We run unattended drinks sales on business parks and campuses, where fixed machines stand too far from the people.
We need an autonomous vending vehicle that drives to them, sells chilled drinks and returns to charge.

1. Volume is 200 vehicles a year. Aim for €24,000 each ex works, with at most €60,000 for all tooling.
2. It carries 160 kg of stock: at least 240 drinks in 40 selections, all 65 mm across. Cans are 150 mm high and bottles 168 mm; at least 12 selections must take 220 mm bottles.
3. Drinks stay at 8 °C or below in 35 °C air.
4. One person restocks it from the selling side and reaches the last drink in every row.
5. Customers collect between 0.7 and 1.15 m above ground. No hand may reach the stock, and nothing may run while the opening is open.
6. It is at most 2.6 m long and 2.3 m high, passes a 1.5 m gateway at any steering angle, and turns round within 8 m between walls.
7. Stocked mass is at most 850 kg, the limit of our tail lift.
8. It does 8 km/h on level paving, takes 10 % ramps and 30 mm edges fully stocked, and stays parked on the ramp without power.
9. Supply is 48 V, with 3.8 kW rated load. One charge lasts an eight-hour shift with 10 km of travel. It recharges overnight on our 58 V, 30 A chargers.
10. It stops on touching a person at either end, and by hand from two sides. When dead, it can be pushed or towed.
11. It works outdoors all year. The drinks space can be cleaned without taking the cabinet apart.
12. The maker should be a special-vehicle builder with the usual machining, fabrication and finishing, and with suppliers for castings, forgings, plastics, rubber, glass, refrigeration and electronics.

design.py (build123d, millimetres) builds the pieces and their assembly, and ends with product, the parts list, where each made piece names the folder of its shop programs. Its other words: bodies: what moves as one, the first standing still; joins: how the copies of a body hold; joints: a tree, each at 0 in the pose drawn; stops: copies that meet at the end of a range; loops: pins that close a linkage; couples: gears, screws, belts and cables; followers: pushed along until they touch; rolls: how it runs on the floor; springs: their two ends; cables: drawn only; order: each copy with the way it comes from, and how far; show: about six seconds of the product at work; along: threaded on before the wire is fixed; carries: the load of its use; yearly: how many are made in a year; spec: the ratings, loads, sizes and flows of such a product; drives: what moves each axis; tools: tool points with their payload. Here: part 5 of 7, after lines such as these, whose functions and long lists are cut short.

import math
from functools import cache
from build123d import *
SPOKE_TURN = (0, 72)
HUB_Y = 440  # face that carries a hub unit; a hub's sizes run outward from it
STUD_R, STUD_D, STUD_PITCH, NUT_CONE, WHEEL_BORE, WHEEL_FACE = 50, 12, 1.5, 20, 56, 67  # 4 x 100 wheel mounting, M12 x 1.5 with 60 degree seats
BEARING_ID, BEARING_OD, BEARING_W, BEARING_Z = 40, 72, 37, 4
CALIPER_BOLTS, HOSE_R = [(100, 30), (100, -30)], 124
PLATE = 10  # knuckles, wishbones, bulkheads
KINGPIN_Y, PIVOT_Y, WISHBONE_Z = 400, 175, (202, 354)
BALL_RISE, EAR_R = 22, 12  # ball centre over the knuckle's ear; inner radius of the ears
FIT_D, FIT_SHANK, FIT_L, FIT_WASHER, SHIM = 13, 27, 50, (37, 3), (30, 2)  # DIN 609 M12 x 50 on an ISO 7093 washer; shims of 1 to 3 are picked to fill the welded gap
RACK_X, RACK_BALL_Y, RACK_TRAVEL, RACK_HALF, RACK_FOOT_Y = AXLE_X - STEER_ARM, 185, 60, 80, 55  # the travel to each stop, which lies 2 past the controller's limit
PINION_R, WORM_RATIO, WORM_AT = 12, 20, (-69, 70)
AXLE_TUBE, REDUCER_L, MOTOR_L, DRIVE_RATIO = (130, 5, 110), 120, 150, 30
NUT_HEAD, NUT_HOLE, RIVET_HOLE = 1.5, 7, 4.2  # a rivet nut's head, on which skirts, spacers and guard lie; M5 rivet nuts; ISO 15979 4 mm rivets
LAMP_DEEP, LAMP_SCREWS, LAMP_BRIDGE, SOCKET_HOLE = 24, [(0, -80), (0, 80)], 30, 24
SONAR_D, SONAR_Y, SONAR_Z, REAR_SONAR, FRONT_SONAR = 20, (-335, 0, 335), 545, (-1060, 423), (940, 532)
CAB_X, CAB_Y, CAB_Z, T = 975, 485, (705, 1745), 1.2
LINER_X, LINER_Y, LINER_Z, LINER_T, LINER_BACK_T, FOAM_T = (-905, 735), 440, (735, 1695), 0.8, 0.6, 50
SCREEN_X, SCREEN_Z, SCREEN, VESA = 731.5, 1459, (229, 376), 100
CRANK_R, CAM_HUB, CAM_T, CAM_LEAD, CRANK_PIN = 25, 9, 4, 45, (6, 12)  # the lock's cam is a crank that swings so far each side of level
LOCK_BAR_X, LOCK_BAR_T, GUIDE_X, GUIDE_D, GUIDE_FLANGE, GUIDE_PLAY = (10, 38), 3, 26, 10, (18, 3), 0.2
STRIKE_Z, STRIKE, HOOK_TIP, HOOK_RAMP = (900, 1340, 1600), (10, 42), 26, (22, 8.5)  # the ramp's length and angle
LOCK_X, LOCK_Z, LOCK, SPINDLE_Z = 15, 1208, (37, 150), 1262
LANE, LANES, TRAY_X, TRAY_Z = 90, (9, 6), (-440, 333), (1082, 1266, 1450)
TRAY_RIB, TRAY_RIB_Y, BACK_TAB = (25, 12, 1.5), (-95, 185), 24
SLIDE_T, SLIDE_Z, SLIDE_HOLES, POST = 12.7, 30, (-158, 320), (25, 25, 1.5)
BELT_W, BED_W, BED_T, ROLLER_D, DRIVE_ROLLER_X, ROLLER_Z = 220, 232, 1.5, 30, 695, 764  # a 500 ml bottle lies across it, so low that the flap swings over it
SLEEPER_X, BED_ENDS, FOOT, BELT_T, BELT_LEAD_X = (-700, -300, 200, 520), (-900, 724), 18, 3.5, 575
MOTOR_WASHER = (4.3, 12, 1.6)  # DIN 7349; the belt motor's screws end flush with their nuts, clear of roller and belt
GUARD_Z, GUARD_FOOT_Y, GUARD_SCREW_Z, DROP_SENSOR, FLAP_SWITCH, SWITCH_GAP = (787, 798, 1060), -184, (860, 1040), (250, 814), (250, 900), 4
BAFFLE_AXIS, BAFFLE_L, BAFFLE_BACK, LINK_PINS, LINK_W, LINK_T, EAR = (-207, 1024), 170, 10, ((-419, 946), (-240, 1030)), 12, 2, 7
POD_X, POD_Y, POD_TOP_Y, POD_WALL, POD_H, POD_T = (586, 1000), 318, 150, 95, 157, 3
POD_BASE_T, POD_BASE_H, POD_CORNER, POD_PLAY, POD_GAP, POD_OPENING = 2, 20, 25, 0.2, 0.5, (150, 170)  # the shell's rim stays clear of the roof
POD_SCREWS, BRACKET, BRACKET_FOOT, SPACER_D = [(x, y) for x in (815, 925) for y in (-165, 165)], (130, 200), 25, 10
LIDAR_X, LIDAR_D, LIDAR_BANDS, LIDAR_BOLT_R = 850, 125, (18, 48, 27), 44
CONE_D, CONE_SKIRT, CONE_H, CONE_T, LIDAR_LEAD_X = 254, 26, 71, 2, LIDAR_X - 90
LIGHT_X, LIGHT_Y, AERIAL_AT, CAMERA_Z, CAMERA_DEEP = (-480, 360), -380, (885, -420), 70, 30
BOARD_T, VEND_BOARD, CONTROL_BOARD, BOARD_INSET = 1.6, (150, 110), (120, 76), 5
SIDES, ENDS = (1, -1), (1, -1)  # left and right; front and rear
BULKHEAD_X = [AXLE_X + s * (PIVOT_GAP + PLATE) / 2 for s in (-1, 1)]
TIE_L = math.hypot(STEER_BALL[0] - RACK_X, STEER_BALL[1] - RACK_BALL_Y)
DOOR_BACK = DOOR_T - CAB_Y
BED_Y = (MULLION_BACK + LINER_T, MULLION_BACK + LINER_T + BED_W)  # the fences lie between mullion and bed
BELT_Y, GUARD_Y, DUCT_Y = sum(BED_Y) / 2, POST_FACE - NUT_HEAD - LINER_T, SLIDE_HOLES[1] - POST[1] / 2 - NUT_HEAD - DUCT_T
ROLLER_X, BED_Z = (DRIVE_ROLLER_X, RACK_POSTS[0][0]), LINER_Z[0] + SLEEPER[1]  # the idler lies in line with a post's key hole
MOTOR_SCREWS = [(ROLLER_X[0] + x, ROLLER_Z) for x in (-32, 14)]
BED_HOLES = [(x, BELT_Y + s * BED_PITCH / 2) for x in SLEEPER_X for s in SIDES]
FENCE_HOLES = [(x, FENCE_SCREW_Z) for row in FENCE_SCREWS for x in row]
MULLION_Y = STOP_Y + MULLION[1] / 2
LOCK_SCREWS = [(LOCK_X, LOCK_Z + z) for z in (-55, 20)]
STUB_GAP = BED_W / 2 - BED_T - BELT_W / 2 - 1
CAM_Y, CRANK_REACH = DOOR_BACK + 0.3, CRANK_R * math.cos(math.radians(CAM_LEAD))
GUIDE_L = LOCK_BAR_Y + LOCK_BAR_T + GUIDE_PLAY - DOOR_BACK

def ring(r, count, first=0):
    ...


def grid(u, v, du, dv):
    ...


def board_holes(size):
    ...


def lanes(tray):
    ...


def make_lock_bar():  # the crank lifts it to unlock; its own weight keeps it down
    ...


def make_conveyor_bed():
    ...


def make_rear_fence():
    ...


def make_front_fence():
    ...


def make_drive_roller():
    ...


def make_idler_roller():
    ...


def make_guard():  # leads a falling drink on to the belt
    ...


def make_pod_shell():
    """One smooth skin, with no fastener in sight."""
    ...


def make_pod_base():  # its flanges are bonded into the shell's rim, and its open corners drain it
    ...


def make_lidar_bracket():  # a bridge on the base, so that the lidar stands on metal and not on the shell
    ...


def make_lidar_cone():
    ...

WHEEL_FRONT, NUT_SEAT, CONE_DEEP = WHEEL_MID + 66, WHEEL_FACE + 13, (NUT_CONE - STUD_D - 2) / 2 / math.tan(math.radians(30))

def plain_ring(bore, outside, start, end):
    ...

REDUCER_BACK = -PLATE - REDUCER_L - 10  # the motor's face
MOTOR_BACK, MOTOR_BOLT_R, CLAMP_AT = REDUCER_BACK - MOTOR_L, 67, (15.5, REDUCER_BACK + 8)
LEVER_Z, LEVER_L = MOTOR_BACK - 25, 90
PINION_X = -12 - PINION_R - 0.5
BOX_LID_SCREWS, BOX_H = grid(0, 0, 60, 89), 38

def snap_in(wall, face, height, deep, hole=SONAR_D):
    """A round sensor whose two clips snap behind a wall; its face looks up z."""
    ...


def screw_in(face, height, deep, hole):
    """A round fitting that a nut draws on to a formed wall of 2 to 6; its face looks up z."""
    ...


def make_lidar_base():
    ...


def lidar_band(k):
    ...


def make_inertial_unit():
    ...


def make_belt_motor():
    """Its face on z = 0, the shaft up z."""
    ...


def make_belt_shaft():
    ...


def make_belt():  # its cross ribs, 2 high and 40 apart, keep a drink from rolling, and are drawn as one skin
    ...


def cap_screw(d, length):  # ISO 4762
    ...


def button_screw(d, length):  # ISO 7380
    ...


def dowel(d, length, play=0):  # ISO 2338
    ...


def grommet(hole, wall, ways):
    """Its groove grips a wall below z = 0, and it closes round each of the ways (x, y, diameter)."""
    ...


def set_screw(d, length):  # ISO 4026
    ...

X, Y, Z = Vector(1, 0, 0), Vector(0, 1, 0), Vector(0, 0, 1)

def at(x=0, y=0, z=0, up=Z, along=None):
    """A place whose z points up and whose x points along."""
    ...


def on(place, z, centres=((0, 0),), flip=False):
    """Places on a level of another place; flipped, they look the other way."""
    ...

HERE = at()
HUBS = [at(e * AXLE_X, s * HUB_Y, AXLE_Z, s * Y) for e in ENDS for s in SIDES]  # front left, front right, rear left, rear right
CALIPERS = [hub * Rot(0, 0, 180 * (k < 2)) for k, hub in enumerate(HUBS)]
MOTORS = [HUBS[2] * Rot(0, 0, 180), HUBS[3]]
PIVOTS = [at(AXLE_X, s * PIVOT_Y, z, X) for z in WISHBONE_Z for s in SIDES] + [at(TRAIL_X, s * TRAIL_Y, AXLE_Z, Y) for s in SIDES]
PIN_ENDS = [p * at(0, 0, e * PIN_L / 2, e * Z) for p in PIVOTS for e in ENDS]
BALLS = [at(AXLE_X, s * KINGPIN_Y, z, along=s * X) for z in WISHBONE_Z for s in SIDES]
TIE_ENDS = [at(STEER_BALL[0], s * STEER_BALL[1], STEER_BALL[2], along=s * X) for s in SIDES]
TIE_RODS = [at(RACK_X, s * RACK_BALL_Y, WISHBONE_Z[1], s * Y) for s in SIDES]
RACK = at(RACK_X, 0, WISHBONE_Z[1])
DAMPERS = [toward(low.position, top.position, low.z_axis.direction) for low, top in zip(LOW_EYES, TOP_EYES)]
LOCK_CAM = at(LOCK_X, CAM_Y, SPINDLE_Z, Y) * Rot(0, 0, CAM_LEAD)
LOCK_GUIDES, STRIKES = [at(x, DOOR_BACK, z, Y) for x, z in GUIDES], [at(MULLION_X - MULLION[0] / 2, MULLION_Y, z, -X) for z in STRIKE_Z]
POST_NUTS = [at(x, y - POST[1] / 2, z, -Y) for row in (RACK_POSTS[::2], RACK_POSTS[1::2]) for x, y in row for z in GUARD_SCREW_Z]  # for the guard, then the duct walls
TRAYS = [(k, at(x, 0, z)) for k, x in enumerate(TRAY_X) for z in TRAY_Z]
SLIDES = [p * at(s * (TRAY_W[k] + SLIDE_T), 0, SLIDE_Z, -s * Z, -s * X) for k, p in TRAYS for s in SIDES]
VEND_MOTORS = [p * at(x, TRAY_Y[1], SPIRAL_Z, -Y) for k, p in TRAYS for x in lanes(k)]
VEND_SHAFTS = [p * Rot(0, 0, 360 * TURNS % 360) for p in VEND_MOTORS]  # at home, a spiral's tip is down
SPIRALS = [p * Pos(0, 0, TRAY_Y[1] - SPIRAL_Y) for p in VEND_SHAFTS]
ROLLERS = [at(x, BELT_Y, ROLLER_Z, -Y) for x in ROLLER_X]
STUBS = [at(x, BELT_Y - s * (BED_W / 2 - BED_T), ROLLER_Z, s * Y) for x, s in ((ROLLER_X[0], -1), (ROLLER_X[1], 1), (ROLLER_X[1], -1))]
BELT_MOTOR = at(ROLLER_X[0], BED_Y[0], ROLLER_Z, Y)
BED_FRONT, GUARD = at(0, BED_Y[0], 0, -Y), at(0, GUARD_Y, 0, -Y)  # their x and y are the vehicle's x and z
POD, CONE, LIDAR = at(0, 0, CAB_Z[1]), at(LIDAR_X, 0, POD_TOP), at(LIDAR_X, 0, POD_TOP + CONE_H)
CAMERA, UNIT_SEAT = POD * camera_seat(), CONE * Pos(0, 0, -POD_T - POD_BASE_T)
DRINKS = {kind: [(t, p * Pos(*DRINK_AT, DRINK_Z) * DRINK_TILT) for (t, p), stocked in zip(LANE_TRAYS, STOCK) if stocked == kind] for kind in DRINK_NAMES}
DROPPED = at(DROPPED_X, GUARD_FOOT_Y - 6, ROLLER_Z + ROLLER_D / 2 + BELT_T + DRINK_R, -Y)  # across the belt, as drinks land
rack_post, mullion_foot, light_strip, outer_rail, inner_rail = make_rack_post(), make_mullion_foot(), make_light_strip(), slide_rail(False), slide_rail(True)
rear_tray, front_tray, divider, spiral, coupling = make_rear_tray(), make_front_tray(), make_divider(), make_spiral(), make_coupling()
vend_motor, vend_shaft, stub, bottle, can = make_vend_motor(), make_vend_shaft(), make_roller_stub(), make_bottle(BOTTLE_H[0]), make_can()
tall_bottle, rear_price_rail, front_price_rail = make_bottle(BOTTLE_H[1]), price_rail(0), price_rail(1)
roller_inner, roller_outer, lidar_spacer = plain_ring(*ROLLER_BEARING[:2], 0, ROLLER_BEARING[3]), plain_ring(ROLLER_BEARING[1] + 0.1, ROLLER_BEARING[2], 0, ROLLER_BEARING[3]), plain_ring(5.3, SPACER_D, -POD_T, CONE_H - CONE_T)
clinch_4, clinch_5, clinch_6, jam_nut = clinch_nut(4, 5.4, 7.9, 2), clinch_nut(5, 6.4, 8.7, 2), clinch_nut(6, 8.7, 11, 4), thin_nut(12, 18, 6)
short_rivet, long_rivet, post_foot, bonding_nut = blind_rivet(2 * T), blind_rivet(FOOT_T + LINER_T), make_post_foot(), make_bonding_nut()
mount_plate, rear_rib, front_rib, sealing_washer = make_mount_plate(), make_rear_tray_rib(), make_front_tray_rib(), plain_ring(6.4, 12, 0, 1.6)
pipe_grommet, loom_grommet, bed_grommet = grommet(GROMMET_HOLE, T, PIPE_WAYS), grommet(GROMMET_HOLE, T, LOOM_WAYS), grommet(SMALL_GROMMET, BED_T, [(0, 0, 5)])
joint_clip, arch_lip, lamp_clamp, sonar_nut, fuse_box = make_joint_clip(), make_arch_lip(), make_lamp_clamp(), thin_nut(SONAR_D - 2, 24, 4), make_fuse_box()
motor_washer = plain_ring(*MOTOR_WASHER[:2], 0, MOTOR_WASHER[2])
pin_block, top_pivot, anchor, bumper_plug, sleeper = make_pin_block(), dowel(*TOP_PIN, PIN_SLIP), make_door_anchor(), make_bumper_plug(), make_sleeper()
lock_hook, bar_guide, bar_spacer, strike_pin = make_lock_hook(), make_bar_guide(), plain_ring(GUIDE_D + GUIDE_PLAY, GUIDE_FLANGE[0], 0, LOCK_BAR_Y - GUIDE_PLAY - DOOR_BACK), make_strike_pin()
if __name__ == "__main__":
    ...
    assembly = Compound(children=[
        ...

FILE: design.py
        LOCK_CAM * Pos(0, 0, CAM_T) * plain_ring(5.3, 15, 0, 1.2),  # Cam washer-1
        LOCK_CAM * Pos(0, 0, CAM_T + 1.2) * button_screw(5, 12),  # Cam screw-1
        LOCK_CAM * Pos(CRANK_R) * dowel(*CRANK_PIN),  # Crank pin-1
        HERE * make_lock_bar(),  # Lock bar-1
        *[at(LOCK_BAR_X[0], MULLION_Y, z) * lock_hook for z in STRIKE_Z],  # Lock hook
        *[p * bar_spacer for p in LOCK_GUIDES],  # Bar spacer
        *[p * bar_guide for p in LOCK_GUIDES],  # Bar guide

        *[p * Pos(0, 0, GUIDE_L + GUIDE_FLANGE[1]) * button_screw(5, 16) for p in LOCK_GUIDES],  # Guide screw

        *[p * outer_rail for p in SLIDES],  # Slide cabinet rail
        *[p * inner_rail for p in SLIDES],  # Slide drawer rail
        *[p * at(T, y, 0, X) * long_rivet for p in SLIDES for y in SLIDE_HOLES],  # Post rivet
        *[p * at(SLIDE_T + T, y, 0, X) * short_rivet for p in SLIDES for y in SLIDE_HOLES],  # Tray rivet
        *[p * rear_tray for k, p in TRAYS[:3]],  # Rear tray
        *[p * front_tray for k, p in TRAYS[3:]],  # Front tray
        *[p * Pos(0, y, -T - TRAY_RIB[1] / 2) * rear_rib for k, p in TRAYS[:3] for y in TRAY_RIB_Y],  # Rear tray rib
        *[p * Pos(0, y, -T - TRAY_RIB[1] / 2) * front_rib for k, p in TRAYS[3:] for y in TRAY_RIB_Y],  # Front tray rib
        *[p * rear_price_rail for k, p in TRAYS[:3]],  # Rear price rail
        *[p * front_price_rail for k, p in TRAYS[3:]],  # Front price rail
        *[p * at(x + LANE / 2, 0, 0, X) * divider for k, p in TRAYS for x in lanes(k)[:-1]],  # Divider
        *[p * spiral for p in SPIRALS],  # Spiral
        *[p * coupling for p in SPIRALS],  # Coupling
        *[p * vend_motor for p in VEND_MOTORS],  # Vend motor
        *[p * vend_shaft for p in VEND_SHAFTS],  # Vend shaft
        *[p * bottle for t, p in DRINKS["C"]],  # Spring water bottle
        *[p * bottle for t, p in DRINKS["W"]],  # Water bottle
        *[p * bottle for t, p in DRINKS["O"]],  # Orange bottle
        *[p * tall_bottle for t, p in DRINKS["V"]],  # Large water bottle
        *[p * tall_bottle for t, p in DRINKS["T"]],  # Tea bottle
        *[p * tall_bottle for t, p in DRINKS["M"]],  # Milk tea bottle
        *[p * tall_bottle for t, p in DRINKS["J"]],  # Juice bottle
        *[p * tall_bottle for t, p in DRINKS["L"]],  # Green tea bottle
        *[p * can for t, p in DRINKS["B"]],  # Blue can
        *[p * can for t, p in DRINKS["G"]],  # Green can
        *[p * can for t, p in DRINKS["R"]],  # Red can
        DRINKS["S"][0][1] * can,  # Selling can-1
        DROPPED * can,  # Dropped can-1
        *[at(x, BELT_Y, (LINER_Z[0] + BED_Z) / 2, along=Y) * sleeper for x in SLEEPER_X],  # Sleeper
        HERE * make_conveyor_bed(),  # Conveyor bed-1
        ROLLERS[0] * make_drive_roller(),  # Drive roller-1
        ROLLERS[1] * make_idler_roller(),  # Idler roller-1
        ROLLERS[0] * at(13, 0, BELT_W / 2 - 5, X) * set_screw(4, 10),  # Set screw-1
        *[p * stub for p in STUBS],  # Roller stub
        *[p * Pos(0, 0, STUB_GAP) * roller_inner for p in STUBS],  # Roller bearing inner ring
        *[p * Pos(0, 0, STUB_GAP) * roller_outer for p in STUBS],  # Roller bearing outer ring
        *[p * button_screw(5, 10) for s in STUBS for p in on(s, -BED_T, flip=True)],  # Stub screw
        BELT_MOTOR * make_belt_motor(),  # Belt motor-1
        BELT_MOTOR * make_belt_shaft(),  # Belt shaft-1
        *[p * clinch_4 for p in on(BED_FRONT, -BED_T, MOTOR_SCREWS, True)],  # Belt motor nut
        *[p * motor_washer for p in on(BED_FRONT, 30, MOTOR_SCREWS)],  # Belt motor washer
        *[p * cap_screw(4, 35) for p in on(BED_FRONT, 30 + MOTOR_WASHER[2], MOTOR_SCREWS)],  # Belt motor screw
        *[at(BELT_LEAD_X, y, ROLLER_Z, -s * Y) * bed_grommet for y, s in zip(BED_Y, SIDES)],  # Bed grommet
        HERE * make_belt(),  # Belt-1
        *[p * button_screw(5, 10) for p in on(HERE, BED_Z + BED_T, BED_HOLES)],  # Bed screw
        HERE * make_rear_fence(),  # Rear fence-1
        HERE * make_front_fence(),  # Front fence-1
        *[p * clinch_4 for p in on(BED_FRONT, -BED_T, FENCE_HOLES, True)],  # Fence nut
        *[p * button_screw(4, 6) for p in on(BED_FRONT, LINER_T, FENCE_HOLES)],  # Fence screw
        HERE * make_guard(),  # Guard-1
        *[p * Pos(0, 0, NUT_HEAD + LINER_T) * button_screw(5, 16) for p in POST_NUTS[:8]],  # Guard screw
        GUARD * at(*DROP_SENSOR) * snap_in(LINER_T, 24, 1.2, 22),  # Drop sensor-1
        GUARD * at(*FLAP_SWITCH) * snap_in(LINER_T, 24, GUARD_Y - BAFFLE_AXIS[0] - BAFFLE_BACK - SWITCH_GAP, 22),  # Flap switch-1

        POD * make_pod_shell(),  # Pod shell-1
        POD * make_pod_base(),  # Pod base-1
        POD * Pos(LIDAR_X) * make_lidar_bracket(),  # Lidar bracket-1
        *[p * clinch_6 for p in on(POD, POD_BASE_T, POD_SCREWS)],  # Pod nut
        *[p * sealing_washer for p in on(POD, -T, POD_SCREWS, True)],  # Pod washer
        *[p * button_screw(6, 12) for p in on(POD, -T - 1.6, POD_SCREWS, True)],  # Pod screw
        CAMERA * screw_in(26, 2.5, CAMERA_DEEP, SONAR_D),  # Camera-1
        CAMERA * at(0, 0, -POD_T, -Z) * sonar_nut,  # Camera nut-1
        CONE * make_lidar_cone(),  # Lidar cone-1
        CONE * at(-CONE_D / 2, 0, 11, -X) * grommet(9, CONE_T + 0.1, [(0, 0, 5.1)]),  # Lidar grommet-1
        *[p * lidar_spacer for p in on(CONE, 0, ring(LIDAR_BOLT_R, 3))],  # Lidar spacer
        UNIT_SEAT * make_inertial_unit(),  # Inertial unit-1
        *[p * cap_screw(5, 90) for p in on(UNIT_SEAT, -5, ring(LIDAR_BOLT_R, 3), True)],  # Lidar screw
        LIDAR * make_lidar_base(),  # Lidar base-1
        LIDAR * lidar_band(1),  # Lidar window-1
        LIDAR * lidar_band(2),  # Lidar cap-1
    ])


# ---------------------------------------------------------------- the product
def made(name, material, finish, folder=None, **more):
    return {name: {"folder": folder or name.lower().replace(" ", "_"), "material": material, "finish": finish, **more}}


def bought(name, what, material, finish, grams, *threads, **more):
    return {name: {"bought": what, "material": material, "finish": finish, "grams": grams, **({"threads": list(threads)} if threads else {}), **more}}


def standard(what, *names):
    return {name: {"bought": what} for name in names}


def thread(d, pitch, start, end, male=False):
    return {"male": male, "d": d, "pitch": pitch, "from": list(start), "to": list(end)}


def tapped(d, pitch, centres, start, end):
    return [thread(d, pitch, (x, y, start), (x, y, end)) for x, y in centres]


def one(name, k=0):
    return f"{name}-{k + 1}"


def some(name, count, k=0):
    """The k-th set of so many copies."""
    return [one(name, k * count + n) for n in range(count)]


def each(k, *names):
    return [one(name, k) for name in names]


def put(copies, way=Z, travel=60, **more):
    return {"put": [copies] if isinstance(copies, str) else copies, "from": xyz(way), "travel": travel, **more}


def lead(copies, *moves):
    return {"put": [copies] if isinstance(copies, str) else copies, "path": [xyz(m) for m in moves]}


def group(name, *steps):
    return {"group": name, "steps": list(steps)}


def first(*copies):
    return {"put": list(copies)}


def xyz(v):
    return [round(c, 3) + 0.0 for c in (v.position if isinstance(v, Location) else v)]


def up(place):
    return place.z_axis.direction


def joint(name, kind, parent, place, axis, limits=None, **more):
    return {"name": name, "type": kind, "on": parent, "moves": name, "at": xyz(place), "axis": xyz(axis), **({"range": limits} if limits else {}), **more}


ALUMINIUM, SHEET_ALUMINIUM, STEEL, STRONG_STEEL, SHEET_STEEL, GALVANISED = "aluminium 6061-T6", "aluminium 5052-H32", "mild steel S235", "structural steel S355", "steel DC01", "galvanised steel DX51D"
WHITE, BLACK, GREY, ZINC, PLASTIC = "#f2f3f5 paint", "#1b1c1e paint", "#c9ccd0 paint", "zinc steel", "black plastic"
FRAME_TUBES = ["Floor beam", "Sill", "Frame post", "Front spine", "Rear spine", "End beam", "Rear post", "Side rail", "Cross beam", "Spring beam", "Tower beam", "Pivot rail"]
SHELL = ["Cabinet floor", "Roof", "Rear wall", "Front wall", "Back wall", "Partition", "Bay wall", "Liner floor", "Liner ceiling", "Liner rear", "Liner front", "Liner back"]
REDUCER, DRIVE_MOTOR = "planetary reducer 115, 30:1, 25 mm keyed shaft", "brushless servo motor 48 V 1.5 kW 3000 rpm, with 8 N m brake, latching hand release and encoder"
STEERING = "electric steering rack, 48 V 400 W servo with encoder, 20:1 worm reducer and inner tie rods"
DAMPER, HUB_BEARING = "coil-over damper 305 mm, 48 mm stroke", "sealed double-row wheel bearing 40 x 72 x 37"
WHEEL, LIDAR_UNIT = "alloy wheel 14 inch, 4 x 100, 60 degree seats, with tubeless tyre 520 x 140 and cap", "lidar 32 lines 12 V 10 W"
VEND_MOTOR, BELT_GEAR_MOTOR = "vending gear motor 24 V 4 W 25 rpm, two-wire, with home switch and diode", "worm gear motor 24 V 10 W 100 rpm"
STOP_UNIT, LOCK_UNIT, SCREEN_UNIT = "emergency stop mushroom button for a 22 mm hole, two NC contacts", "locking swing handle, quarter turn, with gasket, IP65", "touch screen 15.6 inch 12 V 15 W, VESA 100, with gasket, IP65"
SLIDE, FLAP_HINGE_UNIT = "lock-in ball-bearing drawer slide 45 x 600, 45 kg", "weld-on spring piano hinge 300 with 70 degree stop"
KEY_UNIT, STAY = "key switch for a 22 mm hole, two positions, one NO contact, IP65", "telescopic door stay 430 to 660 with friction brake, end stop, ceiling plate and screw-on bracket"
BALL_JOINT, SONAR_UNIT, SOCKET_UNIT = "press-in suspension ball joint M12, knurled seat 34", "ultrasonic sensor M18 12 V 0.3 W with nut", "charging socket M22 58 V 30 A with 12 V pilot pins, plug switch, cap and nut"
CAMERA_UNIT = "flush camera M18 12 V 2 W with nut, IP67"
STUD_THREAD = thread(12, 1.75, (0, 0, -BALL_RISE - 27), (0, 0, -BALL_RISE - 6), True)

pieces = {
    **{k: v for name in FRAME_TUBES + ["Bulkhead", "Pivot web", "Pivot plate", "Mount plate", "Tower lug", "Tow eye", "Jack pad"] for k, v in made(name, ALUMINIUM, BLACK).items()},
    **{k: v for name in ("Deck", "Battery tray", "Shelf") for k, v in made(name, SHEET_ALUMINIUM, BLACK).items()},
    **{k: v for name in ("Pivot tube", "Lower wishbone", "Upper wishbone", "Damper lug", "Arm beam", "Axle tube", "Axle plate") for k, v in made(name, STRONG_STEEL, BLACK).items()},
    # The knuckles are of the bending quality S355MC, which takes a radius of one thickness
    **made("Left knuckle", STRONG_STEEL, BLACK, threads=[thread(8, 1.25, (x, HUB_Y - KINGPIN_Y, z), (x, HUB_Y - KINGPIN_Y - PLATE, z)) for x, z in ring(STUD_R, 4, 45)]),
    **made("Right knuckle", STRONG_STEEL, BLACK, threads=[thread(8, 1.25, (x, KINGPIN_Y - HUB_Y, z), (x, KINGPIN_Y - HUB_Y + PLATE, z)) for x, z in ring(STUD_R, 4, 45)]),
    **made("Pivot pin", "stainless steel 303", "stainless steel"),
    **made("Hub carrier", "aluminium 7075-T6", "aluminium"),
    **made("Hub", "alloy steel 42CrMo4", "blackened steel"),
    **made("Side skirt", SHEET_ALUMINIUM, WHITE),
    **made("Arch lip", SHEET_ALUMINIUM, WHITE),
    **made("Front cover", "ASA", "#f2f3f5 plastic"),
    **made("Rear cover", "ASA", "#f2f3f5 plastic"),
    **made("Front bumper bar", ALUMINIUM, BLACK),
    **made("Rear bumper bar", ALUMINIUM, BLACK),
    **made("Bumper spacer", ALUMINIUM, BLACK),
    **{k: v for name in SHELL + ["Service cover", "Bay cover", "Pickup box", "Post foot", "Mullion foot", "Rear door", "Front door", "Rear door panel", "Front door panel", "Door lip", "Hatch frame"]
       for k, v in made(name, GALVANISED, WHITE).items()},
    **{k: v for name in ("Nut plate", "Pivot block", "Hinge block", "Pin block", "Door anchor") for k, v in made(name, STEEL, WHITE).items()},
    **made("Rack post", STEEL, WHITE),
    **made("Mullion", STEEL, WHITE),
    **made("Mullion seat", STEEL, WHITE),
    **made("Breaker rail", "PVC", "white plastic"),
    **made("Breaker stile", "PVC", "white plastic"),
    **made("Flap", GALVANISED, BLACK),
    **made("Baffle", GALVANISED, GREY),
    **made("Baffle link", SHEET_STEEL, ZINC),
    **{k: v for name in ("Lock cam", "Lock bar", "Lock hook") for k, v in made(name, STRONG_STEEL, ZINC).items()},
    **made("Bar guide", "stainless steel 303", "stainless steel"),
    **made("Sleeper", ALUMINIUM, "aluminium"),
    **made("Rear duct wall", SHEET_ALUMINIUM, "aluminium"),
    **made("Front duct wall", SHEET_ALUMINIUM, "aluminium"),
    **made("Rear tray", SHEET_STEEL, GREY),
    **made("Front tray", SHEET_STEEL, GREY),
    **made("Rear tray rib", STEEL, GREY),
    **made("Front tray rib", STEEL, GREY),
    **made("Divider", "ABS", "#c9ccd0 plastic"),
    **made("Spiral", "spring steel", BLACK),
    **made("Coupling", "acetal (POM)", "white plastic"),
    **made("Conveyor bed", GALVANISED, GREY),
    **made("Guard", GALVANISED, GREY),
    **made("Rear fence", GALVANISED, GREY),
    **made("Front fence", GALVANISED, GREY),
    **made("Drive roller", "acetal (POM)", "white plastic"),
    **made("Idler roller", "acetal (POM)", "white plastic"),
    **made("Roller stub", "stainless steel 303", "stainless steel"),
    **made("Pod shell", "ASA", "#f2f3f5 plastic"),
    **made("Pod base", SHEET_ALUMINIUM, WHITE),
    **made("Lidar bracket", SHEET_ALUMINIUM, WHITE),
    **made("Lidar cone", "aluminium 1050-H14", BLACK),
    **made("Vending board", "FR4", "green plastic"),
    **made("Control board", "FR4", "green plastic"),

    **bought("Pivot bush", "flanged composite bush 20 x 23 x 21.5, flange 30", "steel", "bronze", 18),
    **bought("Pivot bolt", "fitted bolt DIN 609 M12 x 50, 10.9", "steel", ZINC, 62, thread(12, 1.75, (0, 0, -FIT_L), (0, 0, -FIT_SHANK), True)),
    **bought("Pivot washer", "large washer ISO 7093 M12, 300 HV", "steel", ZINC, 22),
    **bought("Pivot shim", "stainless shim washer 13 x 30, 1 to 3 thick", "stainless steel", "stainless steel", 9),
    **bought("Ball joint", BALL_JOINT, "steel", "blackened steel", 150),
    **bought("Ball joint clip", "external circlip DIN 471, 34 mm", "spring steel", "blackened steel", 3.8),
    **bought("Ball stud", BALL_JOINT, "steel", ZINC, 95, STUD_THREAD),
    **bought("Tie rod end", "tie rod end M12", "steel", "blackened steel", 260, thread(12, 1.75, (0, -65, 0), (0, -28, 0))),
    **bought("Tie rod stud", "tie rod end M12", "steel", ZINC, 95, STUD_THREAD),
    **bought("Steering housing", STEERING, "aluminium", "aluminium", 2400, *[thread(10, 1.5, (BULKHEAD_X[0] - PLATE / 2 - RACK_X, s * RACK_FOOT_Y, 0), (BULKHEAD_X[0] - PLATE / 2 - RACK_X - 22, s * RACK_FOOT_Y, 0)) for s in SIDES]),
    **bought("Steering rack", STEERING, "steel", "steel", 1400),
    **bought("Steering pinion", STEERING, "steel", "steel", 800),
    **bought("Steering stator", STEERING, "aluminium", BLACK, 2300),
    **bought("Steering rotor", STEERING, "steel", "steel", 900),
    **bought("Bellows", STEERING, "rubber", "black rubber", 40),
    **bought("Tie rod", STEERING, "steel", "blackened steel", 170, thread(12, 1.75, (0, 0, TIE_L - 38), (0, 0, TIE_L - 83), True)),
    **bought("Reducer housing", REDUCER, "steel", "aluminium", 4300, *tapped(8, 1.25, ring(STUD_R, 4, SPOKE_TURN[1] + 45), -PLATE, -PLATE - 20), *tapped(8, 1.25, ring(MOTOR_BOLT_R, 4, 45), REDUCER_BACK, REDUCER_BACK + 15)),
    **bought("Reducer output", REDUCER, "steel", "steel", 2100),
    **bought("Reducer input", REDUCER, "steel", "steel", 1300, thread(4, 0.7, (CLAMP_AT[0], -0.75, CLAMP_AT[1]), (CLAMP_AT[0], -12, CLAMP_AT[1]))),
    **bought("Drive stator", DRIVE_MOTOR, "aluminium", BLACK, 4600),
    **bought("Drive rotor", DRIVE_MOTOR, "steel", "steel", 2400),
    **bought("Parking brake", DRIVE_MOTOR, "steel", "steel", 1300),
    **bought("Brake lever", DRIVE_MOTOR, "steel", "red paint", 75),
    **bought("Drive encoder", DRIVE_MOTOR, "aluminium", PLASTIC, 150),
    **bought("Damper body", DAMPER, "steel", BLACK, 800),
    **bought("Damper rod", DAMPER, "steel", "chrome", 450),
    # The springs give 130 N/mm, 52 and 48 at the wheels, so the stocked body leans 7.7 degrees a g; their soft end turns, closed at ride height, keep them seated at full droop
    **bought("Coil spring", DAMPER, "spring steel", BLACK, 990),  # 245 long when free; those turns and the threaded collar that sets the ride height are not drawn
    **bought("Hub bearing outer ring", HUB_BEARING, "bearing steel", "steel", 330),
    **bought("Hub bearing inner ring", HUB_BEARING, "bearing steel", "steel", 250),
    **bought("Circlip", "internal circlip DIN 472, 72 mm", "spring steel", "blackened steel", 20),
    **bought("Hub nut", "slotted lock nut KM8 M40 x 1.5, self-locking", "steel", "steel", 85, thread(40, 1.5, (0, 0, BEARING_Z - 9), (0, 0, BEARING_Z))),
    **bought("Wheel stud", "knurled wheel stud M12 x 1.5, 41 long, 10.9", "steel", "blackened steel", 42, thread(STUD_D, STUD_PITCH, (0, 0, NUT_SEAT + 13), (0, 0, WHEEL_FACE), True)),
    **bought("Wheel nut", "closed wheel nut M12 x 1.5, 60 degree cone, 19 across flats, class 10", "steel", "chrome", 44, thread(STUD_D, STUD_PITCH, (0, 0, -CONE_DEEP), (0, 0, 17))),
    **bought("Brake disc", "drilled brake disc 220, 4 x 100", "cast iron", "steel", 1750),
    **bought("Caliper", "two-piston hydraulic brake caliper with pads", "aluminium", "#c8281e paint", 900, *tapped(8, 1.25, CALIPER_BOLTS, 0, 18)),
    **bought("Wheel", WHEEL, "aluminium", "aluminium", 5200, inside=BLACK),
    **bought("Tyre", WHEEL, "rubber", "black rubber", 5600),
    **bought("Wheel cap", WHEEL, "ABS", "chrome", 25),
    **bought("Battery", "lithium iron phosphate battery 48 V 120 Ah with protection, thermistors, wake input and CAN", "steel", "dark grey paint", 60000),
    **bought("Drive controller", "servo drive 48 V 100 A peak, CAN, with brake output and safe torque off", "aluminium", "aluminium", 1300),
    **bought("Steering driver", "servo drive 48 V 30 A peak, CAN, with safe torque off", "aluminium", "aluminium", 1100),
    **bought("Power box", "power distribution box 48 V: 200 A fuse, precharge, contactor with mirror contact, two-pole charge relay, seven branch fuses", "PA6", PLASTIC, 1900),
    **bought("Fuse box", "sealed blade fuse box, three ways, with two screw lugs", "PA6", PLASTIC, 70),
    **bought("Horn", "electronic horn 12 V 4 W, IP67, with two screw lugs", "PA6", PLASTIC, 70),
    **bought("Converter 24 V", "DC converter 48 V to 24 V 20 A", "aluminium", "aluminium", 1000),
    **bought("Converter 12 V", "DC converter 48 V to 12 V 30 A", "aluminium", "aluminium", 1000),
    **bought("Brake unit", "electro-hydraulic brake unit 12 V 120 W, CAN", "aluminium", "aluminium", 3200),
    **bought("Control box", "flanged die-cast enclosure 140 x 98 x 41 with sealed 64-way header", "aluminium", "aluminium", 380,
             *tapped(3, 0.5, board_holes(CONTROL_BOARD), 12, 4), *tapped(4, 0.7, BOX_LID_SCREWS, BOX_H, BOX_H - 12)),
    **bought("Control lid", "die-cast enclosure lid 140 x 98", "aluminium", "aluminium", 110),
    **bought("Head lamp", "flush LED head and turn lamp 12 V 8 W", "PC", "#dfe6ee plastic", 260, *tapped(4, 0.7, LAMP_SCREWS, -LAMP_DEEP, 14 - LAMP_DEEP)),
    **bought("Tail lamp", "flush LED tail, stop and turn lamp 12 V 5 W", "PC", "#3a3436 plastic", 260, *tapped(4, 0.7, LAMP_SCREWS, -LAMP_DEEP, 14 - LAMP_DEEP)),
    **bought("Lamp clamp", "mounting clamp for a flush lamp", "PA6-GF30", PLASTIC, 11),
    **bought("Ultrasonic sensor", SONAR_UNIT, "PBT", "white plastic", 18, thread(SONAR_D - 2, 1, (0, 0, -22), (0, 0, -1.5), True)),
    **bought("Sensor nut", SONAR_UNIT, "PBT", PLASTIC, 1.5, thread(SONAR_D - 2, 1, (0, 0, 0), (0, 0, 4))),
    **bought("Charge socket", SOCKET_UNIT, "PA6", PLASTIC, 45, thread(SOCKET_HOLE - 2, 1.5, (0, 0, -30), (0, 0, -1.5), True)),
    **bought("Socket nut", SOCKET_UNIT, "PA6", PLASTIC, 2.5, thread(SOCKET_HOLE - 2, 1.5, (0, 0, 0), (0, 0, 5))),
    **bought("Front safety edge", "pressure-sensitive safety edge 880 mm, two normally closed channels, self-adhesive", "rubber EPDM", "black rubber", 460),
    **bought("Rear safety edge", "pressure-sensitive safety edge 1000 mm, two normally closed channels, self-adhesive", "rubber EPDM", "black rubber", 520),
    **bought("Bumper plug", "ribbed insert for 28 x 20 x 2 tube", "LDPE", PLASTIC, 4),
    **bought("Cabinet pad", "laminate mounting pad 60 x 9, 11 mm hole", "phenolic laminate", PLASTIC, 34),
    **bought("Cabinet foam", "two-part polyurethane insulating resin, 40 kg/m3", "polyurethane resin", "#e8dcae plastic", 11800),
    **bought("Rear door foam", "rigid polyurethane foam core, 40 kg/m3", "rigid polyurethane", "#e8dcae plastic", 470),
    **bought("Front door foam", "rigid polyurethane foam core, 40 kg/m3, with cut-outs", "rigid polyurethane", "#e8dcae plastic", 460),
    **bought("Rear glass", "insulating glass unit 794 x 580 x 24, toughened", "glass", "clear", 9600),
    **bought("Front glass", "insulating glass unit 543 x 580 x 24, toughened", "glass", "clear", 6600),
    **bought("Rear glass bed", "polyurethane glazing sealant resin, with spacer buttons", "polyurethane resin", PLASTIC, 75),
    **bought("Front glass bed", "polyurethane glazing sealant resin, with spacer buttons", "polyurethane resin", PLASTIC, 60),
    **bought("Hatch trim", "rounded edge trim 7 x 7, 1 m", "PVC", "#c9ccd0 plastic", 45),
    **bought("Rear door gasket", "self-adhesive hollow EPDM sponge profile 10 x 10, 40 N a metre, 3.7 m", "foam", "black rubber", 55),
    **bought("Front door gasket", "self-adhesive hollow EPDM sponge profile 10 x 10, 40 N a metre, 3.4 m", "foam", "black rubber", 50),
    **bought("Bay gasket", "self-adhesive EPDM foam strip 20 x 3, 2 m", "foam", "black rubber", 17),
    **bought("Condenser collar", "self-adhesive hollow EPDM sponge profile 10 x 10, 0.7 m", "foam", "black rubber", 11),
    **bought("Flap pad", "self-adhesive closed-cell insulating foam 8 mm", "foam", "black rubber", 22),
    **bought("Stay plate", STAY, "steel", ZINC, 45),
    **bought("Stay sleeve", STAY, "steel", ZINC, 230),
    **bought("Stay rod", STAY, "steel", ZINC, 105),
    **bought("Stay bracket", STAY, "steel", ZINC, 42),
    **bought("Shoulder rivet", "shoulder rivet 4 mm, shoulder 6 x 3.2", "mild steel", ZINC, 1.8, set=True),
    **bought("Door bush", "flanged sintered bush 8 x 12 x 12, flange 16 x 2", "sintered bronze", "bronze", 6),
    **bought("Door pivot", "shoulder screw 8 x 20, M6, ISO 7379, 12.9", "alloy steel 12.9", "blackened steel", 15, thread(6, 1, (0, 0, -2.6), (0, 0, -11), True)),
    **bought("Top pivot", "stainless parallel pin ISO 2338 8 h8 x 26", "stainless steel", "stainless steel", 10),
    **bought("Strike pin", "hardened knurled pin with flat head, 10 x 42", "steel", ZINC, 29),
    **bought("Bar spacer", "nylon spacer 10.2 x 18 x 4.5", "PA6", "white plastic", 0.9),
    **bought("Hole plug", "hole plug 16 mm, flat head 20, panel 0.8 to 3.2", "pa66", "white plastic", 1),
    **{k: v for name, ways in (("Trunk", 6), ("Roof", 4), ("Pipe", 2), ("Loom", 11), ("Duct", 2)) for k, v in bought(f"{name} grommet", f"split sealing grommet for a 30 mm hole, {ways} ways", "rubber EPDM", "black rubber", 4).items()},
    **bought("Drain sleeve", "flanged wall sleeve for an 18 mm hole, bore 10, 55 long", "PVC", "grey plastic", 14),
    **bought("Floor drain", "flanged drain for an 18 mm hole, bore 14, 60 long, with strainer and flap valve", "PVC", "grey plastic", 9),
    **bought("Lidar grommet", "open grommet for a 9 mm hole, bore 5", "rubber EPDM", "black rubber", 0.5),
    **{k: v for name in ("Screen grommet", "Bed grommet") for k, v in bought(name, "rubber grommet for an 8 mm hole, bore 5", "rubber EPDM", "black rubber", 0.5, flexible=True).items()},
    **bought("Light strip", "self-adhesive LED light bar 24 V 8 W", "PC", "white plastic", 90),
    **bought("Evaporator", "evaporator with two fans 24 V 6 W and temperature probe", "aluminium", "aluminium", 4500),
    **bought("Condensing unit", "refrigeration condensing unit R290, 48 V 200 W, with condensate pan", "steel", BLACK, 9500),
    **bought("Filter fan", "snap-in filter fan 24 V 8 W, 150 m3/h, IP54, for a 125 mm cut-out", "ABS", "white plastic", 480),
    **bought("Stop button", STOP_UNIT, "pa6", "red plastic", 28, thread(22, 1.5, (0, 0, -13), (0, 0, -0.5), True)),
    **bought("Stop button nut", STOP_UNIT, "pa6", "grey plastic", 4, thread(22, 1.5, (0, 0, -T - 6), (0, 0, -T))),
    **bought("Stop contacts", STOP_UNIT, "pa6", "grey plastic", 28),
    **bought("Key switch", KEY_UNIT, "pa6", PLASTIC, 12, thread(22, 1.5, (0, 0, -16), (0, 0, -T), True)),
    **bought("Key barrel", KEY_UNIT, "zinc", "chrome", 24),
    **bought("Key switch nut", KEY_UNIT, "pa6", "grey plastic", 3, thread(22, 1.5, (0, 0, -T - 6), (0, 0, -T))),
    **bought("Key contacts", KEY_UNIT, "pa6", "grey plastic", 20),
    **bought("Door switch", "self-adhesive inductive proximity switch 8 x 8 x 40, 24 V 0.2 W, range 4 mm at its end", "PBT", PLASTIC, 10),
    **bought("Lock switch", "self-adhesive inductive proximity switch 8 x 8 x 40, 24 V 0.2 W, range 4 mm at its side", "PBT", PLASTIC, 10),
    **bought("Flap switch", "snap-in inductive proximity switch 24 V 0.2 W, non-flush, range 12 mm", "PBT", PLASTIC, 18),
    **bought("Computer", "fanless driving computer 12 V 60 W", "aluminium", "dark grey paint", 2200),
    **bought("Router", "5G router 12 V 6 W", "aluminium", "dark grey paint", 400),
    **bought("Aerial", "adhesive 5G and satellite aerial with two leads", "ASA", PLASTIC, 40),
    **bought("Flap hinge fixed leaf", FLAP_HINGE_UNIT, "steel", BLACK, 62),
    **bought("Flap hinge moving leaf", FLAP_HINGE_UNIT, "steel", BLACK, 50),
    **bought("Screen housing", SCREEN_UNIT, "aluminium", BLACK, 1900, *[thread(4, 0.7, (x, DOOR_BACK - LINER_T, z), (x, DOOR_BACK - 12, z)) for x, z in grid(SCREEN_X, SCREEN_Z, VESA, VESA)]),
    **bought("Screen glass", SCREEN_UNIT, "glass", "#39434d plastic", 330),
    **bought("Lock case", LOCK_UNIT, "zinc", "chrome", 330, *[thread(4, 0.7, (x, DOOR_BACK - LINER_T, z), (x, DOOR_BACK - 12, z)) for x, z in LOCK_SCREWS]),
    **bought("Lock handle", LOCK_UNIT, "zinc", "chrome", 170, thread(5, 0.8, (LOCK_X, CAM_Y + CAM_T - 0.2, SPINDLE_Z), (LOCK_X, CAM_Y - 12, SPINDLE_Z))),
    **bought("Cam washer", "large washer ISO 7093 M5", "steel", ZINC, 1.5),
    **bought("Slide cabinet rail", SLIDE + ", cabinet member", "steel", ZINC, 480),
    **bought("Slide drawer rail", SLIDE + ", drawer member", "steel", ZINC, 245),
    **bought("Vend motor", VEND_MOTOR, "POM", "white plastic", 150),
    **bought("Vend shaft", VEND_MOTOR, "POM", "white plastic", 10),
    **bought("Belt motor", BELT_GEAR_MOTOR, "zinc", "steel", 330),
    **bought("Belt motor washer", "thick washer DIN 7349 M4", "steel", ZINC, 1.2),
    **bought("Belt shaft", BELT_GEAR_MOTOR, "steel", "steel", 20),
    **bought("Belt", "rubber conveyor belt 220 x 1.5 with 2 mm cross ribs and hinged lacing", "rubber", "#1f6b4a plastic", 1350),
    **bought("Drop sensor", "snap-in photoelectric sensor 24 V 0.5 W, range 220 mm", "PBT", PLASTIC, 18),
    **bought("Rear price rail", "self-adhesive price label rail 13 x 3, cut to 807", "PVC", PLASTIC, 33),
    **bought("Front price rail", "self-adhesive price label rail 13 x 3, cut to 537", "PVC", PLASTIC, 22),
    **bought("Camera", CAMERA_UNIT, "PC", PLASTIC, 40, thread(SONAR_D - 2, 1, (0, 0, -CAMERA_DEEP), (0, 0, -1.5), True)),
    **bought("Camera nut", CAMERA_UNIT, "PBT", PLASTIC, 1.5, thread(SONAR_D - 2, 1, (0, 0, 0), (0, 0, 4))),
    **bought("Lidar spacer", "aluminium spacer sleeve 5.3 x 10 x 72", "aluminium", "aluminium", 11),
    **bought("Inertial unit", "inertial and satellite navigation unit 12 V 3 W", "aluminium", "dark grey paint", 260),
    **bought("Lidar base", LIDAR_UNIT, "aluminium", "aluminium", 380, *tapped(5, 0.8, ring(LIDAR_BOLT_R, 3), 0, 14)),
    **bought("Lidar window", LIDAR_UNIT, "PC", "#14202e plastic", 520),
    **bought("Lidar cap", LIDAR_UNIT, "aluminium", "aluminium", 200),
    **bought("Cover nut", "bonding nut M6 on a 28 mm plate", "stainless steel", "stainless steel", 8, thread(6, 1, (0, 0, 0), (0, 0, 6))),
    **bought("Sill rivet nut", "blind rivet nut M6, flat head, sheet 0.5-3, steel", ZINC, ZINC, 4.3, thread(6, 1, (0, 0, -7.5), (0, 0, -14))),
    **bought("Bumper rivet nut", "blind rivet nut M8, flat head, sheet 0.5-3, steel", ZINC, ZINC, 7, thread(8, 1.25, (0, 0, -7.5), (0, 0, -16))),
    **{k: v for name in ("Post nut", "Mullion nut", "Fuse box nut") for k, v in bought(name, "blind rivet nut M5, flat head, sheet 0.5-3, steel", ZINC, ZINC, 2.2, thread(5, 0.8, (0, 0, -7.5), (0, 0, -12))).items()},
    **{k: v for name in ("Stay rivet", "Post rivet") for k, v in bought(name, "blind rivet ISO 15979 4 x 8", "mild steel", ZINC, 1.3, set=True).items()},
    **{k: v for name in ("Tray rivet", "Box rivet") for k, v in bought(name, "blind rivet ISO 15979 4 x 6", "mild steel", ZINC, 1.1, set=True).items()},
    **bought("Evaporator rivet", "closed-end blind rivet ISO 16585 4 x 8, watertight", "stainless steel", "stainless steel", 1.3, set=True),
    **bought("Back rivet", "closed-end blind rivet ISO 16585 4 x 6, watertight", "stainless steel", "stainless steel", 1.1, set=True),
    # Each lane holds six drinks; only the front one is drawn
    **bought("Spring water bottle", "bottle of spring water 400 ml", "PET", "#5f807c plastic", 415, prop=True),
    **bought("Water bottle", "bottle of soda water 400 ml", "PET", "#d5e2e2 plastic", 415, prop=True),
    **bought("Orange bottle", "bottle of orangeade 400 ml", "PET", "#d9822b plastic", 425, prop=True),
    **bought("Large water bottle", "bottle of spring water 500 ml", "PET", "#5f807c plastic", 515, prop=True),
    **bought("Tea bottle", "bottle of black tea 500 ml", "PET", "#6b3216 plastic", 525, prop=True),
    **bought("Milk tea bottle", "bottle of milk tea 500 ml", "PET", "#e6e6e8 plastic", 530, prop=True),
    **bought("Juice bottle", "bottle of juice 500 ml", "PET", "#c9772a plastic", 535, prop=True),
    **bought("Green tea bottle", "bottle of green tea 500 ml", "PET", "#a9b58a plastic", 525, prop=True),
    **bought("Blue can", "can of cola 440 ml", "aluminium", "#1d4fb0 paint", 465, prop=True),
    **bought("Green can", "can of lemonade 440 ml", "aluminium", "#1f8a4c paint", 465, prop=True),
    **bought("Red can", "can of herbal tea 440 ml", "aluminium", "#b01e28 paint", 465, prop=True),
    **bought("Selling can", "can of lime soda 440 ml", "aluminium", "#1f8a4c paint", 465),
    **bought("Dropped can", "can of cola 440 ml", "aluminium", "#1d4fb0 paint", 465, prop=True),
    # Screws that have no lock nut are set with locking compound
    **standard("BEARING 6800", "Roller bearing inner ring", "Roller bearing outer ring"),
    **standard("ISO4017 M10x55", "Damper bolt"), **standard("ISO4017 M10x30", "Steering bolt"), **standard("ISO4017 M10x35", "Cabinet bolt"),
    **standard("ISO4017 M8x25", "Caliper bolt"), **standard("ISO4017 M8x20", "Battery bolt"),
    **standard("ISO7040 M12", "Ball stud nut"), **standard("ISO7040 M10", "Damper nut"), **standard("ISO7040 M8", "Battery nut"),
    **standard("ISO4035 M12", "Tie rod nut"),
    **standard("ISO4762 M8x45", "Bumper screw"), **standard("ISO4762 M8x35", "Rear carrier screw"), **standard("ISO4762 M8x25", "Motor screw"), **standard("ISO4762 M8x20", "Front carrier screw"),

    **standard("ISO4762 M4x16", "Clamp screw", "Lamp screw"), **standard("ISO4762 M5x90", "Lidar screw"), **standard("ISO4762 M5x12", "Module screw", "Bulkhead screw"), **standard("ISO4762 M4x35", "Belt motor screw"), **standard("ISO4762 M3x8", "Control board screw", "Bay screw"),
    **standard("ISO4762 M6x16", "Cooler screw"), **standard("ISO4762 M6x12", "Skirt screw", "Cover screw"), **standard("NYLON M6", "Pod washer"),
    **standard("ISO7380 M6x20", "Sill screw"), **standard("ISO7380 M6x12", "Pod screw"), **standard("ISO7380 M5x12", "Cam screw"), **standard("ISO7380 M5x10", "Stub screw", "Bed screw"),
    **standard("ISO7380 M5x16", "Guard screw", "Duct screw", "Mullion screw", "Guide screw", "Fuse box screw"), **standard("ISO7380 M5x8", "Stay screw"), **standard("ISO7380 M4x6", "Fence screw"),
    **standard("ISO4026 M5x6", "Pivot set screw"), **standard("ISO2338 6x12", "Crank pin"),
    **standard("ISO7380 M4x12", "Lid screw"), **standard("ISO7380 M4x10", "Door screw"), **standard("ISO7380 M4x8", "Service screw", "Bay cover screw"), **standard("ISO4026 M4x10", "Set screw"),
    **standard("CLINCH M6", "Pod nut", "Skirt nut", "Cooler nut"), **standard("CLINCH M5", "Shelf nut"), **standard("CLINCH M4", "Service nut", "Bay cover nut", "Belt motor nut", "Fence nut"), **standard("STANDOFF M3x8", "Standoff"),
}
bodies, joins, joints, stops, loops, couples, springs, drives, order = {"frame": []}, [], [], [], [], [], [], [], []


def join(how, base, *others):
    joins.extend([other, base, how] for other in others)


# The frame; its pivot holes are reamed in line after welding, and they and their seats are masked from the powder
for e in range(2):
    join("weld", one("Floor beam", e), *some("Sill", 2), *some("Frame post", 2, e), *some(("Front spine", "Rear spine")[e], 2), "Battery tray-1")
    join("weld", one("End beam", e), *some(("Front spine", "Rear spine")[e], 2), one("Shelf", e))
    join("weld", one("Shelf", e), *some(("Front spine", "Rear spine")[e], 2))
    join("weld", one("Side rail", e), one("Frame post", e), one("Frame post", e + 2), *some("Cross beam", 6), "Spring beam-1", "Deck-1", *some("Mount plate", 6)[1 - e::2])
    join("weld", one("Rear post", e), one("Rear spine", e), "Cross beam-1")
    join("weld", one("Bulkhead", e), *some("Front spine", 2), *some("Tower beam", 2), one("Cross beam", e + 3), *some("Pivot rail", 2), *some("Pivot web", 2))
    join("weld", one("Pivot rail", e), "Floor beam-1", one("Pivot web", e))
    join("weld", one("Tow eye", e), *some(("Front spine", "Rear spine")[e], 2))
    join("weld", one("Floor beam", e), *some("Jack pad", 2, e))
    join("weld", one("Tower beam", e), *some("Tower lug", 2, e))
    join("weld", "Spring beam-1", *some("Tower lug", 2, e + 2))
    join("weld", ("Floor beam-2", "Cross beam-2")[e], *some("Pivot plate", 4))
    join("crimp", one("Sill", e), *some("Sill rivet nut", 3, e))
    join("press", one("Shelf", e), *some("Shelf nut", 8, e))
for k, beam in enumerate(("Cross beam-1", "Cross beam-6", "Cross beam-5")):
    join("weld", beam, *some("Mount plate", 2, k))
join("crimp", "Rear post-2", *some("Fuse box nut", 2))
order += [
    first(*some("Floor beam", 2)), *[put(one("Sill", k), s * Y) for k, s in enumerate(SIDES)], put(some("Frame post", 4)), put(some("Front spine", 2) + some("Pivot rail", 2), X), put(some("Rear spine", 2), -X),
    *[put(one("End beam", k), e * X) for k, e in enumerate(ENDS)], put("Battery tray-1", Z, 500), put(some("Shelf", 2)), put(some("Rear post", 2)), put(some("Bulkhead", 2), Z, 500),
    put(some("Pivot web", 2), Z, 500), put(some("Tow eye", 2) + some("Jack pad", 4), -Z),
    put(some("Tower beam", 2), Z, 200), put(some("Side rail", 2)), put(some("Cross beam", 6) + ["Spring beam-1"], Z, 100), put(some("Mount plate", 6)), put(some("Pivot plate", 4), -X, 80),
    put(some("Tower lug", 8), -Z), put("Deck-1"), *[put(some("Sill rivet nut", 3, k), s * Y, 30) for k, s in enumerate(SIDES)], put(some("Shelf nut", 16), -Z, 20),
    put(some("Fuse box nut", 2), -X, 20)]

# Hubs, suspension, steering and drives
CORNERS, SIDE_NAMES = ("front left", "front right", "rear left", "rear right"), ("left", "right")


def bushed(k):
    """Presses both bushes into pivot tube k, and slides its pin in."""
    join("press", one("Pivot tube", k), *some("Pivot bush", 2, k))
    return [put(one("Pivot bush", 2 * k + n), e * up(PIVOTS[k]), 30) for n, e in enumerate(ENDS)] + [put(one("Pivot pin", k), up(PIVOTS[k]), 180)]


def pivot_bolts(k, way):
    """Shims fill the gap, so that the bolts don't draw the plates together; their fitted shanks carry the shear."""
    return [put(some("Pivot shim", 2, k), way, 50), *[put(one(name, n), up(PIN_ENDS[n]), 55) for name in ("Pivot washer", "Pivot bolt") for n in (2 * k, 2 * k + 1)]]


def hub_unit(k):
    out = up(HUBS[k])
    join("press", one("Hub", k), one("Hub bearing inner ring", k), *some("Wheel stud", 4, k))
    join("press", one("Hub carrier", k), one("Hub bearing outer ring", k))
    join("snap", one("Hub carrier", k), one("Circlip", k))
    return group(f"hub unit {k + 1}", first(one("Hub carrier", k)), put(each(k, "Hub bearing outer ring", "Hub bearing inner ring"), out), put(one("Circlip", k), out, 20),
                 group(f"hub {k + 1}", first(one("Hub", k)), put(some("Wheel stud", 4, k), -out, 120)), put(f"@hub {k + 1}", out, 70), put(one("Hub nut", k), -out, 20))


def brake(k):
    out = up(HUBS[k])
    return [put(one("Brake disc", k), out, 80), put(one("Caliper", k), CALIPERS[k].x_axis.direction, 70), put(some("Caliper bolt", 2, k), -out, 30)]


def damper_parts(k):
    return each(k, "Damper body", "Damper rod", "Coil spring")


knuckle_steps = [lead(each(0, "Steering housing", "Steering rack", "Steering pinion", "Steering stator", "Steering rotor") + some("Bellows", 2) + some("Tie rod", 2), -45 * X, 160 * Z, 800 * Y),
                 lead(some("Steering bolt", 2), 35 * X, 150 * Z, 250 * X)]
bodies |= {"rack": ["Steering rack-1"], "pinion": ["Steering pinion-1"], "steering rotor": ["Steering rotor-1"]}
joints += [joint("rack", "slide", "frame", RACK, Y, [-RACK_TRAVEL, RACK_TRAVEL]), joint("pinion", "hinge", "frame", RACK * Pos(PINION_X), Z),
           joint("steering rotor", "hinge", "frame", RACK * Pos(WORM_AT[0], 0, WORM_AT[1]), Y)]
couples += [{"follows": "pinion", "drive": "rack", "ratio": math.degrees(1 / PINION_R), "between": ["Steering pinion-1", "Steering rack-1"], "unit": True},
            {"follows": "steering rotor", "drive": "pinion", "ratio": WORM_RATIO, "between": ["Steering rotor-1", "Steering pinion-1"], "unit": True}]
stops += [{"joint": "rack", "at": s * RACK_TRAVEL, "between": ["Steering rack-1", "Steering housing-1"]} for s in SIDES]
drives += [{"joint": "rack", "by": ["Steering stator-1", "Steering rotor-1"], "rated": 1480, "peak": 4400, "speed": 65}]
for k, (s, side) in enumerate(zip(SIDES, SIDE_NAMES)):
    knuckle, out, r = f"{side.title()} knuckle-1", s * Y, k + 2
    for n, level in ((r, "upper"), (k, "lower")):
        name, plate = f"{side} {level} wishbone", one(f"{level.title()} wishbone", k)
        lugs = some("Damper lug", 2, k) * (n == k)
        bodies[name] = [plate, *each(n, "Pivot tube", "Ball joint", "Ball joint clip"), *some("Pivot bush", 2, n), *lugs]
        joints.append(joint(name, "hinge", "frame", PIVOTS[n], s * X, [-10, 10] if n == k else None))
        join("weld", plate, one("Pivot tube", n), *lugs)
        join("press", plate, one("Ball joint", n))
        join("snap", one("Ball joint", n), one("Ball joint clip", n))
        order += [group(name, first(plate), put(one("Pivot tube", n), -out), *[put(lugs)] * (n == k), *bushed(n), put(each(n, "Ball joint", "Ball stud"), -Z, 30),
                        put(one("Ball joint clip", n), Z, 20)), put("@" + name, -Z if n == k else out, 120), *pivot_bolts(n, -Z if n == k else out)]
        if n == r:
            order += [put(damper_parts(k), -up(DAMPERS[k]), 380), put(one("Damper bolt", k + 4), X, 160), put(one("Damper nut", k + 4), -X, 120)]
    order += [lead(one("Damper bolt", k), 60 * X, 200 * out), lead(one("Damper nut", k), -20 * X, 200 * out)]
    bodies[f"{side} knuckle"] = [knuckle, *each(k, "Ball stud", "Ball stud nut", "Tie rod stud", "Hub carrier", "Hub bearing outer ring", "Circlip", "Caliper"), *each(r, "Ball stud", "Ball stud nut"),
                                 one("Ball stud nut", k + 4), *some("Front carrier screw", 4, k), *some("Caliper bolt", 2, k)]
    bodies[f"{side} tie rod"] = each(k, "Tie rod", "Tie rod nut", "Tie rod end")
    joints += [joint(f"{side} knuckle", "ball", f"{side} lower wishbone", BALLS[k], Z, {"tilt": [-15, 15], "lean": [-15, 15], "turn": [-35, 35]}),
               joint(f"{side} tie rod", "ball", "rack", TIE_RODS[k], out, [-25, 25])]
    loops += [{"between": [f"{side} upper wishbone", f"{side} knuckle"], "type": "ball", "at": xyz(BALLS[r])},
              {"between": [f"{side} tie rod", f"{side} knuckle"], "type": "ball", "at": xyz(TIE_ENDS[k])}]
    knuckle_steps += [put(one("Tie rod nut", k), out, 50), put(each(k, "Tie rod end", "Tie rod stud"), out, 50), put(knuckle, -Z, 35), put([one("Ball stud nut", k + 2 * n) for n in range(3)], -Z, 25),
                      hub_unit(k), put(f"@hub unit {k + 1}", out, 30), put(some("Front carrier screw", 4, k), out, 90), *brake(k)]

    name = f"{side} trailing arm"
    bodies[name] = [*each(k, "Arm beam", "Axle tube", "Axle plate", "Reducer housing", "Drive stator", "Parking brake", "Drive encoder"), one("Pivot tube", k + 4), *some("Pivot bush", 2, k + 4),
                    *some("Damper lug", 2, r), *some("Motor screw", 4, k), *some("Rear carrier screw", 4, k), *each(r, "Hub carrier", "Hub bearing outer ring", "Circlip", "Caliper"), *some("Caliper bolt", 2, r)]
    bodies[f"{side} drive rotor"] = each(k, "Drive rotor", "Reducer input", "Clamp screw")
    bodies[f"{side} brake lever"] = [one("Brake lever", k)]
    joints += [joint(name, "hinge", "frame", PIVOTS[k + 4], Y, [-8.5, 8.5]), joint(f"{side} drive rotor", "hinge", name, HUBS[r], Y),
               joint(f"{side} brake lever", "hinge", name, MOTORS[k] * Pos(0, -60, LEVER_Z), s * Z, [0, 90], holds_by=each(k, "Parking brake", "Brake lever"))]
    join("weld", one("Arm beam", k), one("Pivot tube", k + 4), one("Axle tube", k), *some("Damper lug", 2, r))
    join("weld", one("Axle tube", k), one("Axle plate", k))
    join("clamp", one("Drive rotor", k), one("Reducer input", k))
    join("glue", one("Hub", r), one("Reducer output", k))  # a slip fit, set with medium retaining compound against fretting; the key carries the torque
    couples.append({"follows": f"{side} drive rotor", "drive": f"rear {side} wheel", "ratio": DRIVE_RATIO, "between": each(k, "Reducer input", "Reducer output"), "unit": True})
    drives.append({"joint": f"rear {side} wheel", "by": each(k, "Drive stator", "Drive rotor"), "rated": 134, "peak": 380, "speed": 600, "brake": True})
    order += [group(name, first(one("Arm beam", k)), put(one("Pivot tube", k + 4), -out, 170), put(one("Axle tube", k), -X), put(one("Axle plate", k), out), put(some("Damper lug", 2, r)), *bushed(k + 4),
                    put(each(k, "Reducer housing", "Reducer output", "Reducer input"), -out, 180), hub_unit(r), put(f"@hub unit {r + 1}", out, 70), put(some("Rear carrier screw", 4, k), out, 100),
                    put(each(k, "Drive stator", "Drive rotor", "Parking brake", "Brake lever", "Drive encoder"), -out, 50), put(some("Motor screw", 4, k), -out, 30),
                    put(one("Clamp screw", k), HUBS[r].y_axis.direction, 100), *brake(r)),
              lead("@" + name, -60 * X, 400 * out), *pivot_bolts(k + 4, -X), lead(damper_parts(r), 60 * X, 45 * out, -30 * Z, 300 * out),
              lead(one("Damper bolt", r + 4), -110 * out, -600 * Z), lead(one("Damper bolt", r), -65 * out, -300 * Z),
              lead(one("Damper nut", r + 4), 20 * out, -30 * Z, 200 * out), lead(one("Damper nut", r), 20 * out, 40 * Z, 200 * out)]
order += knuckle_steps
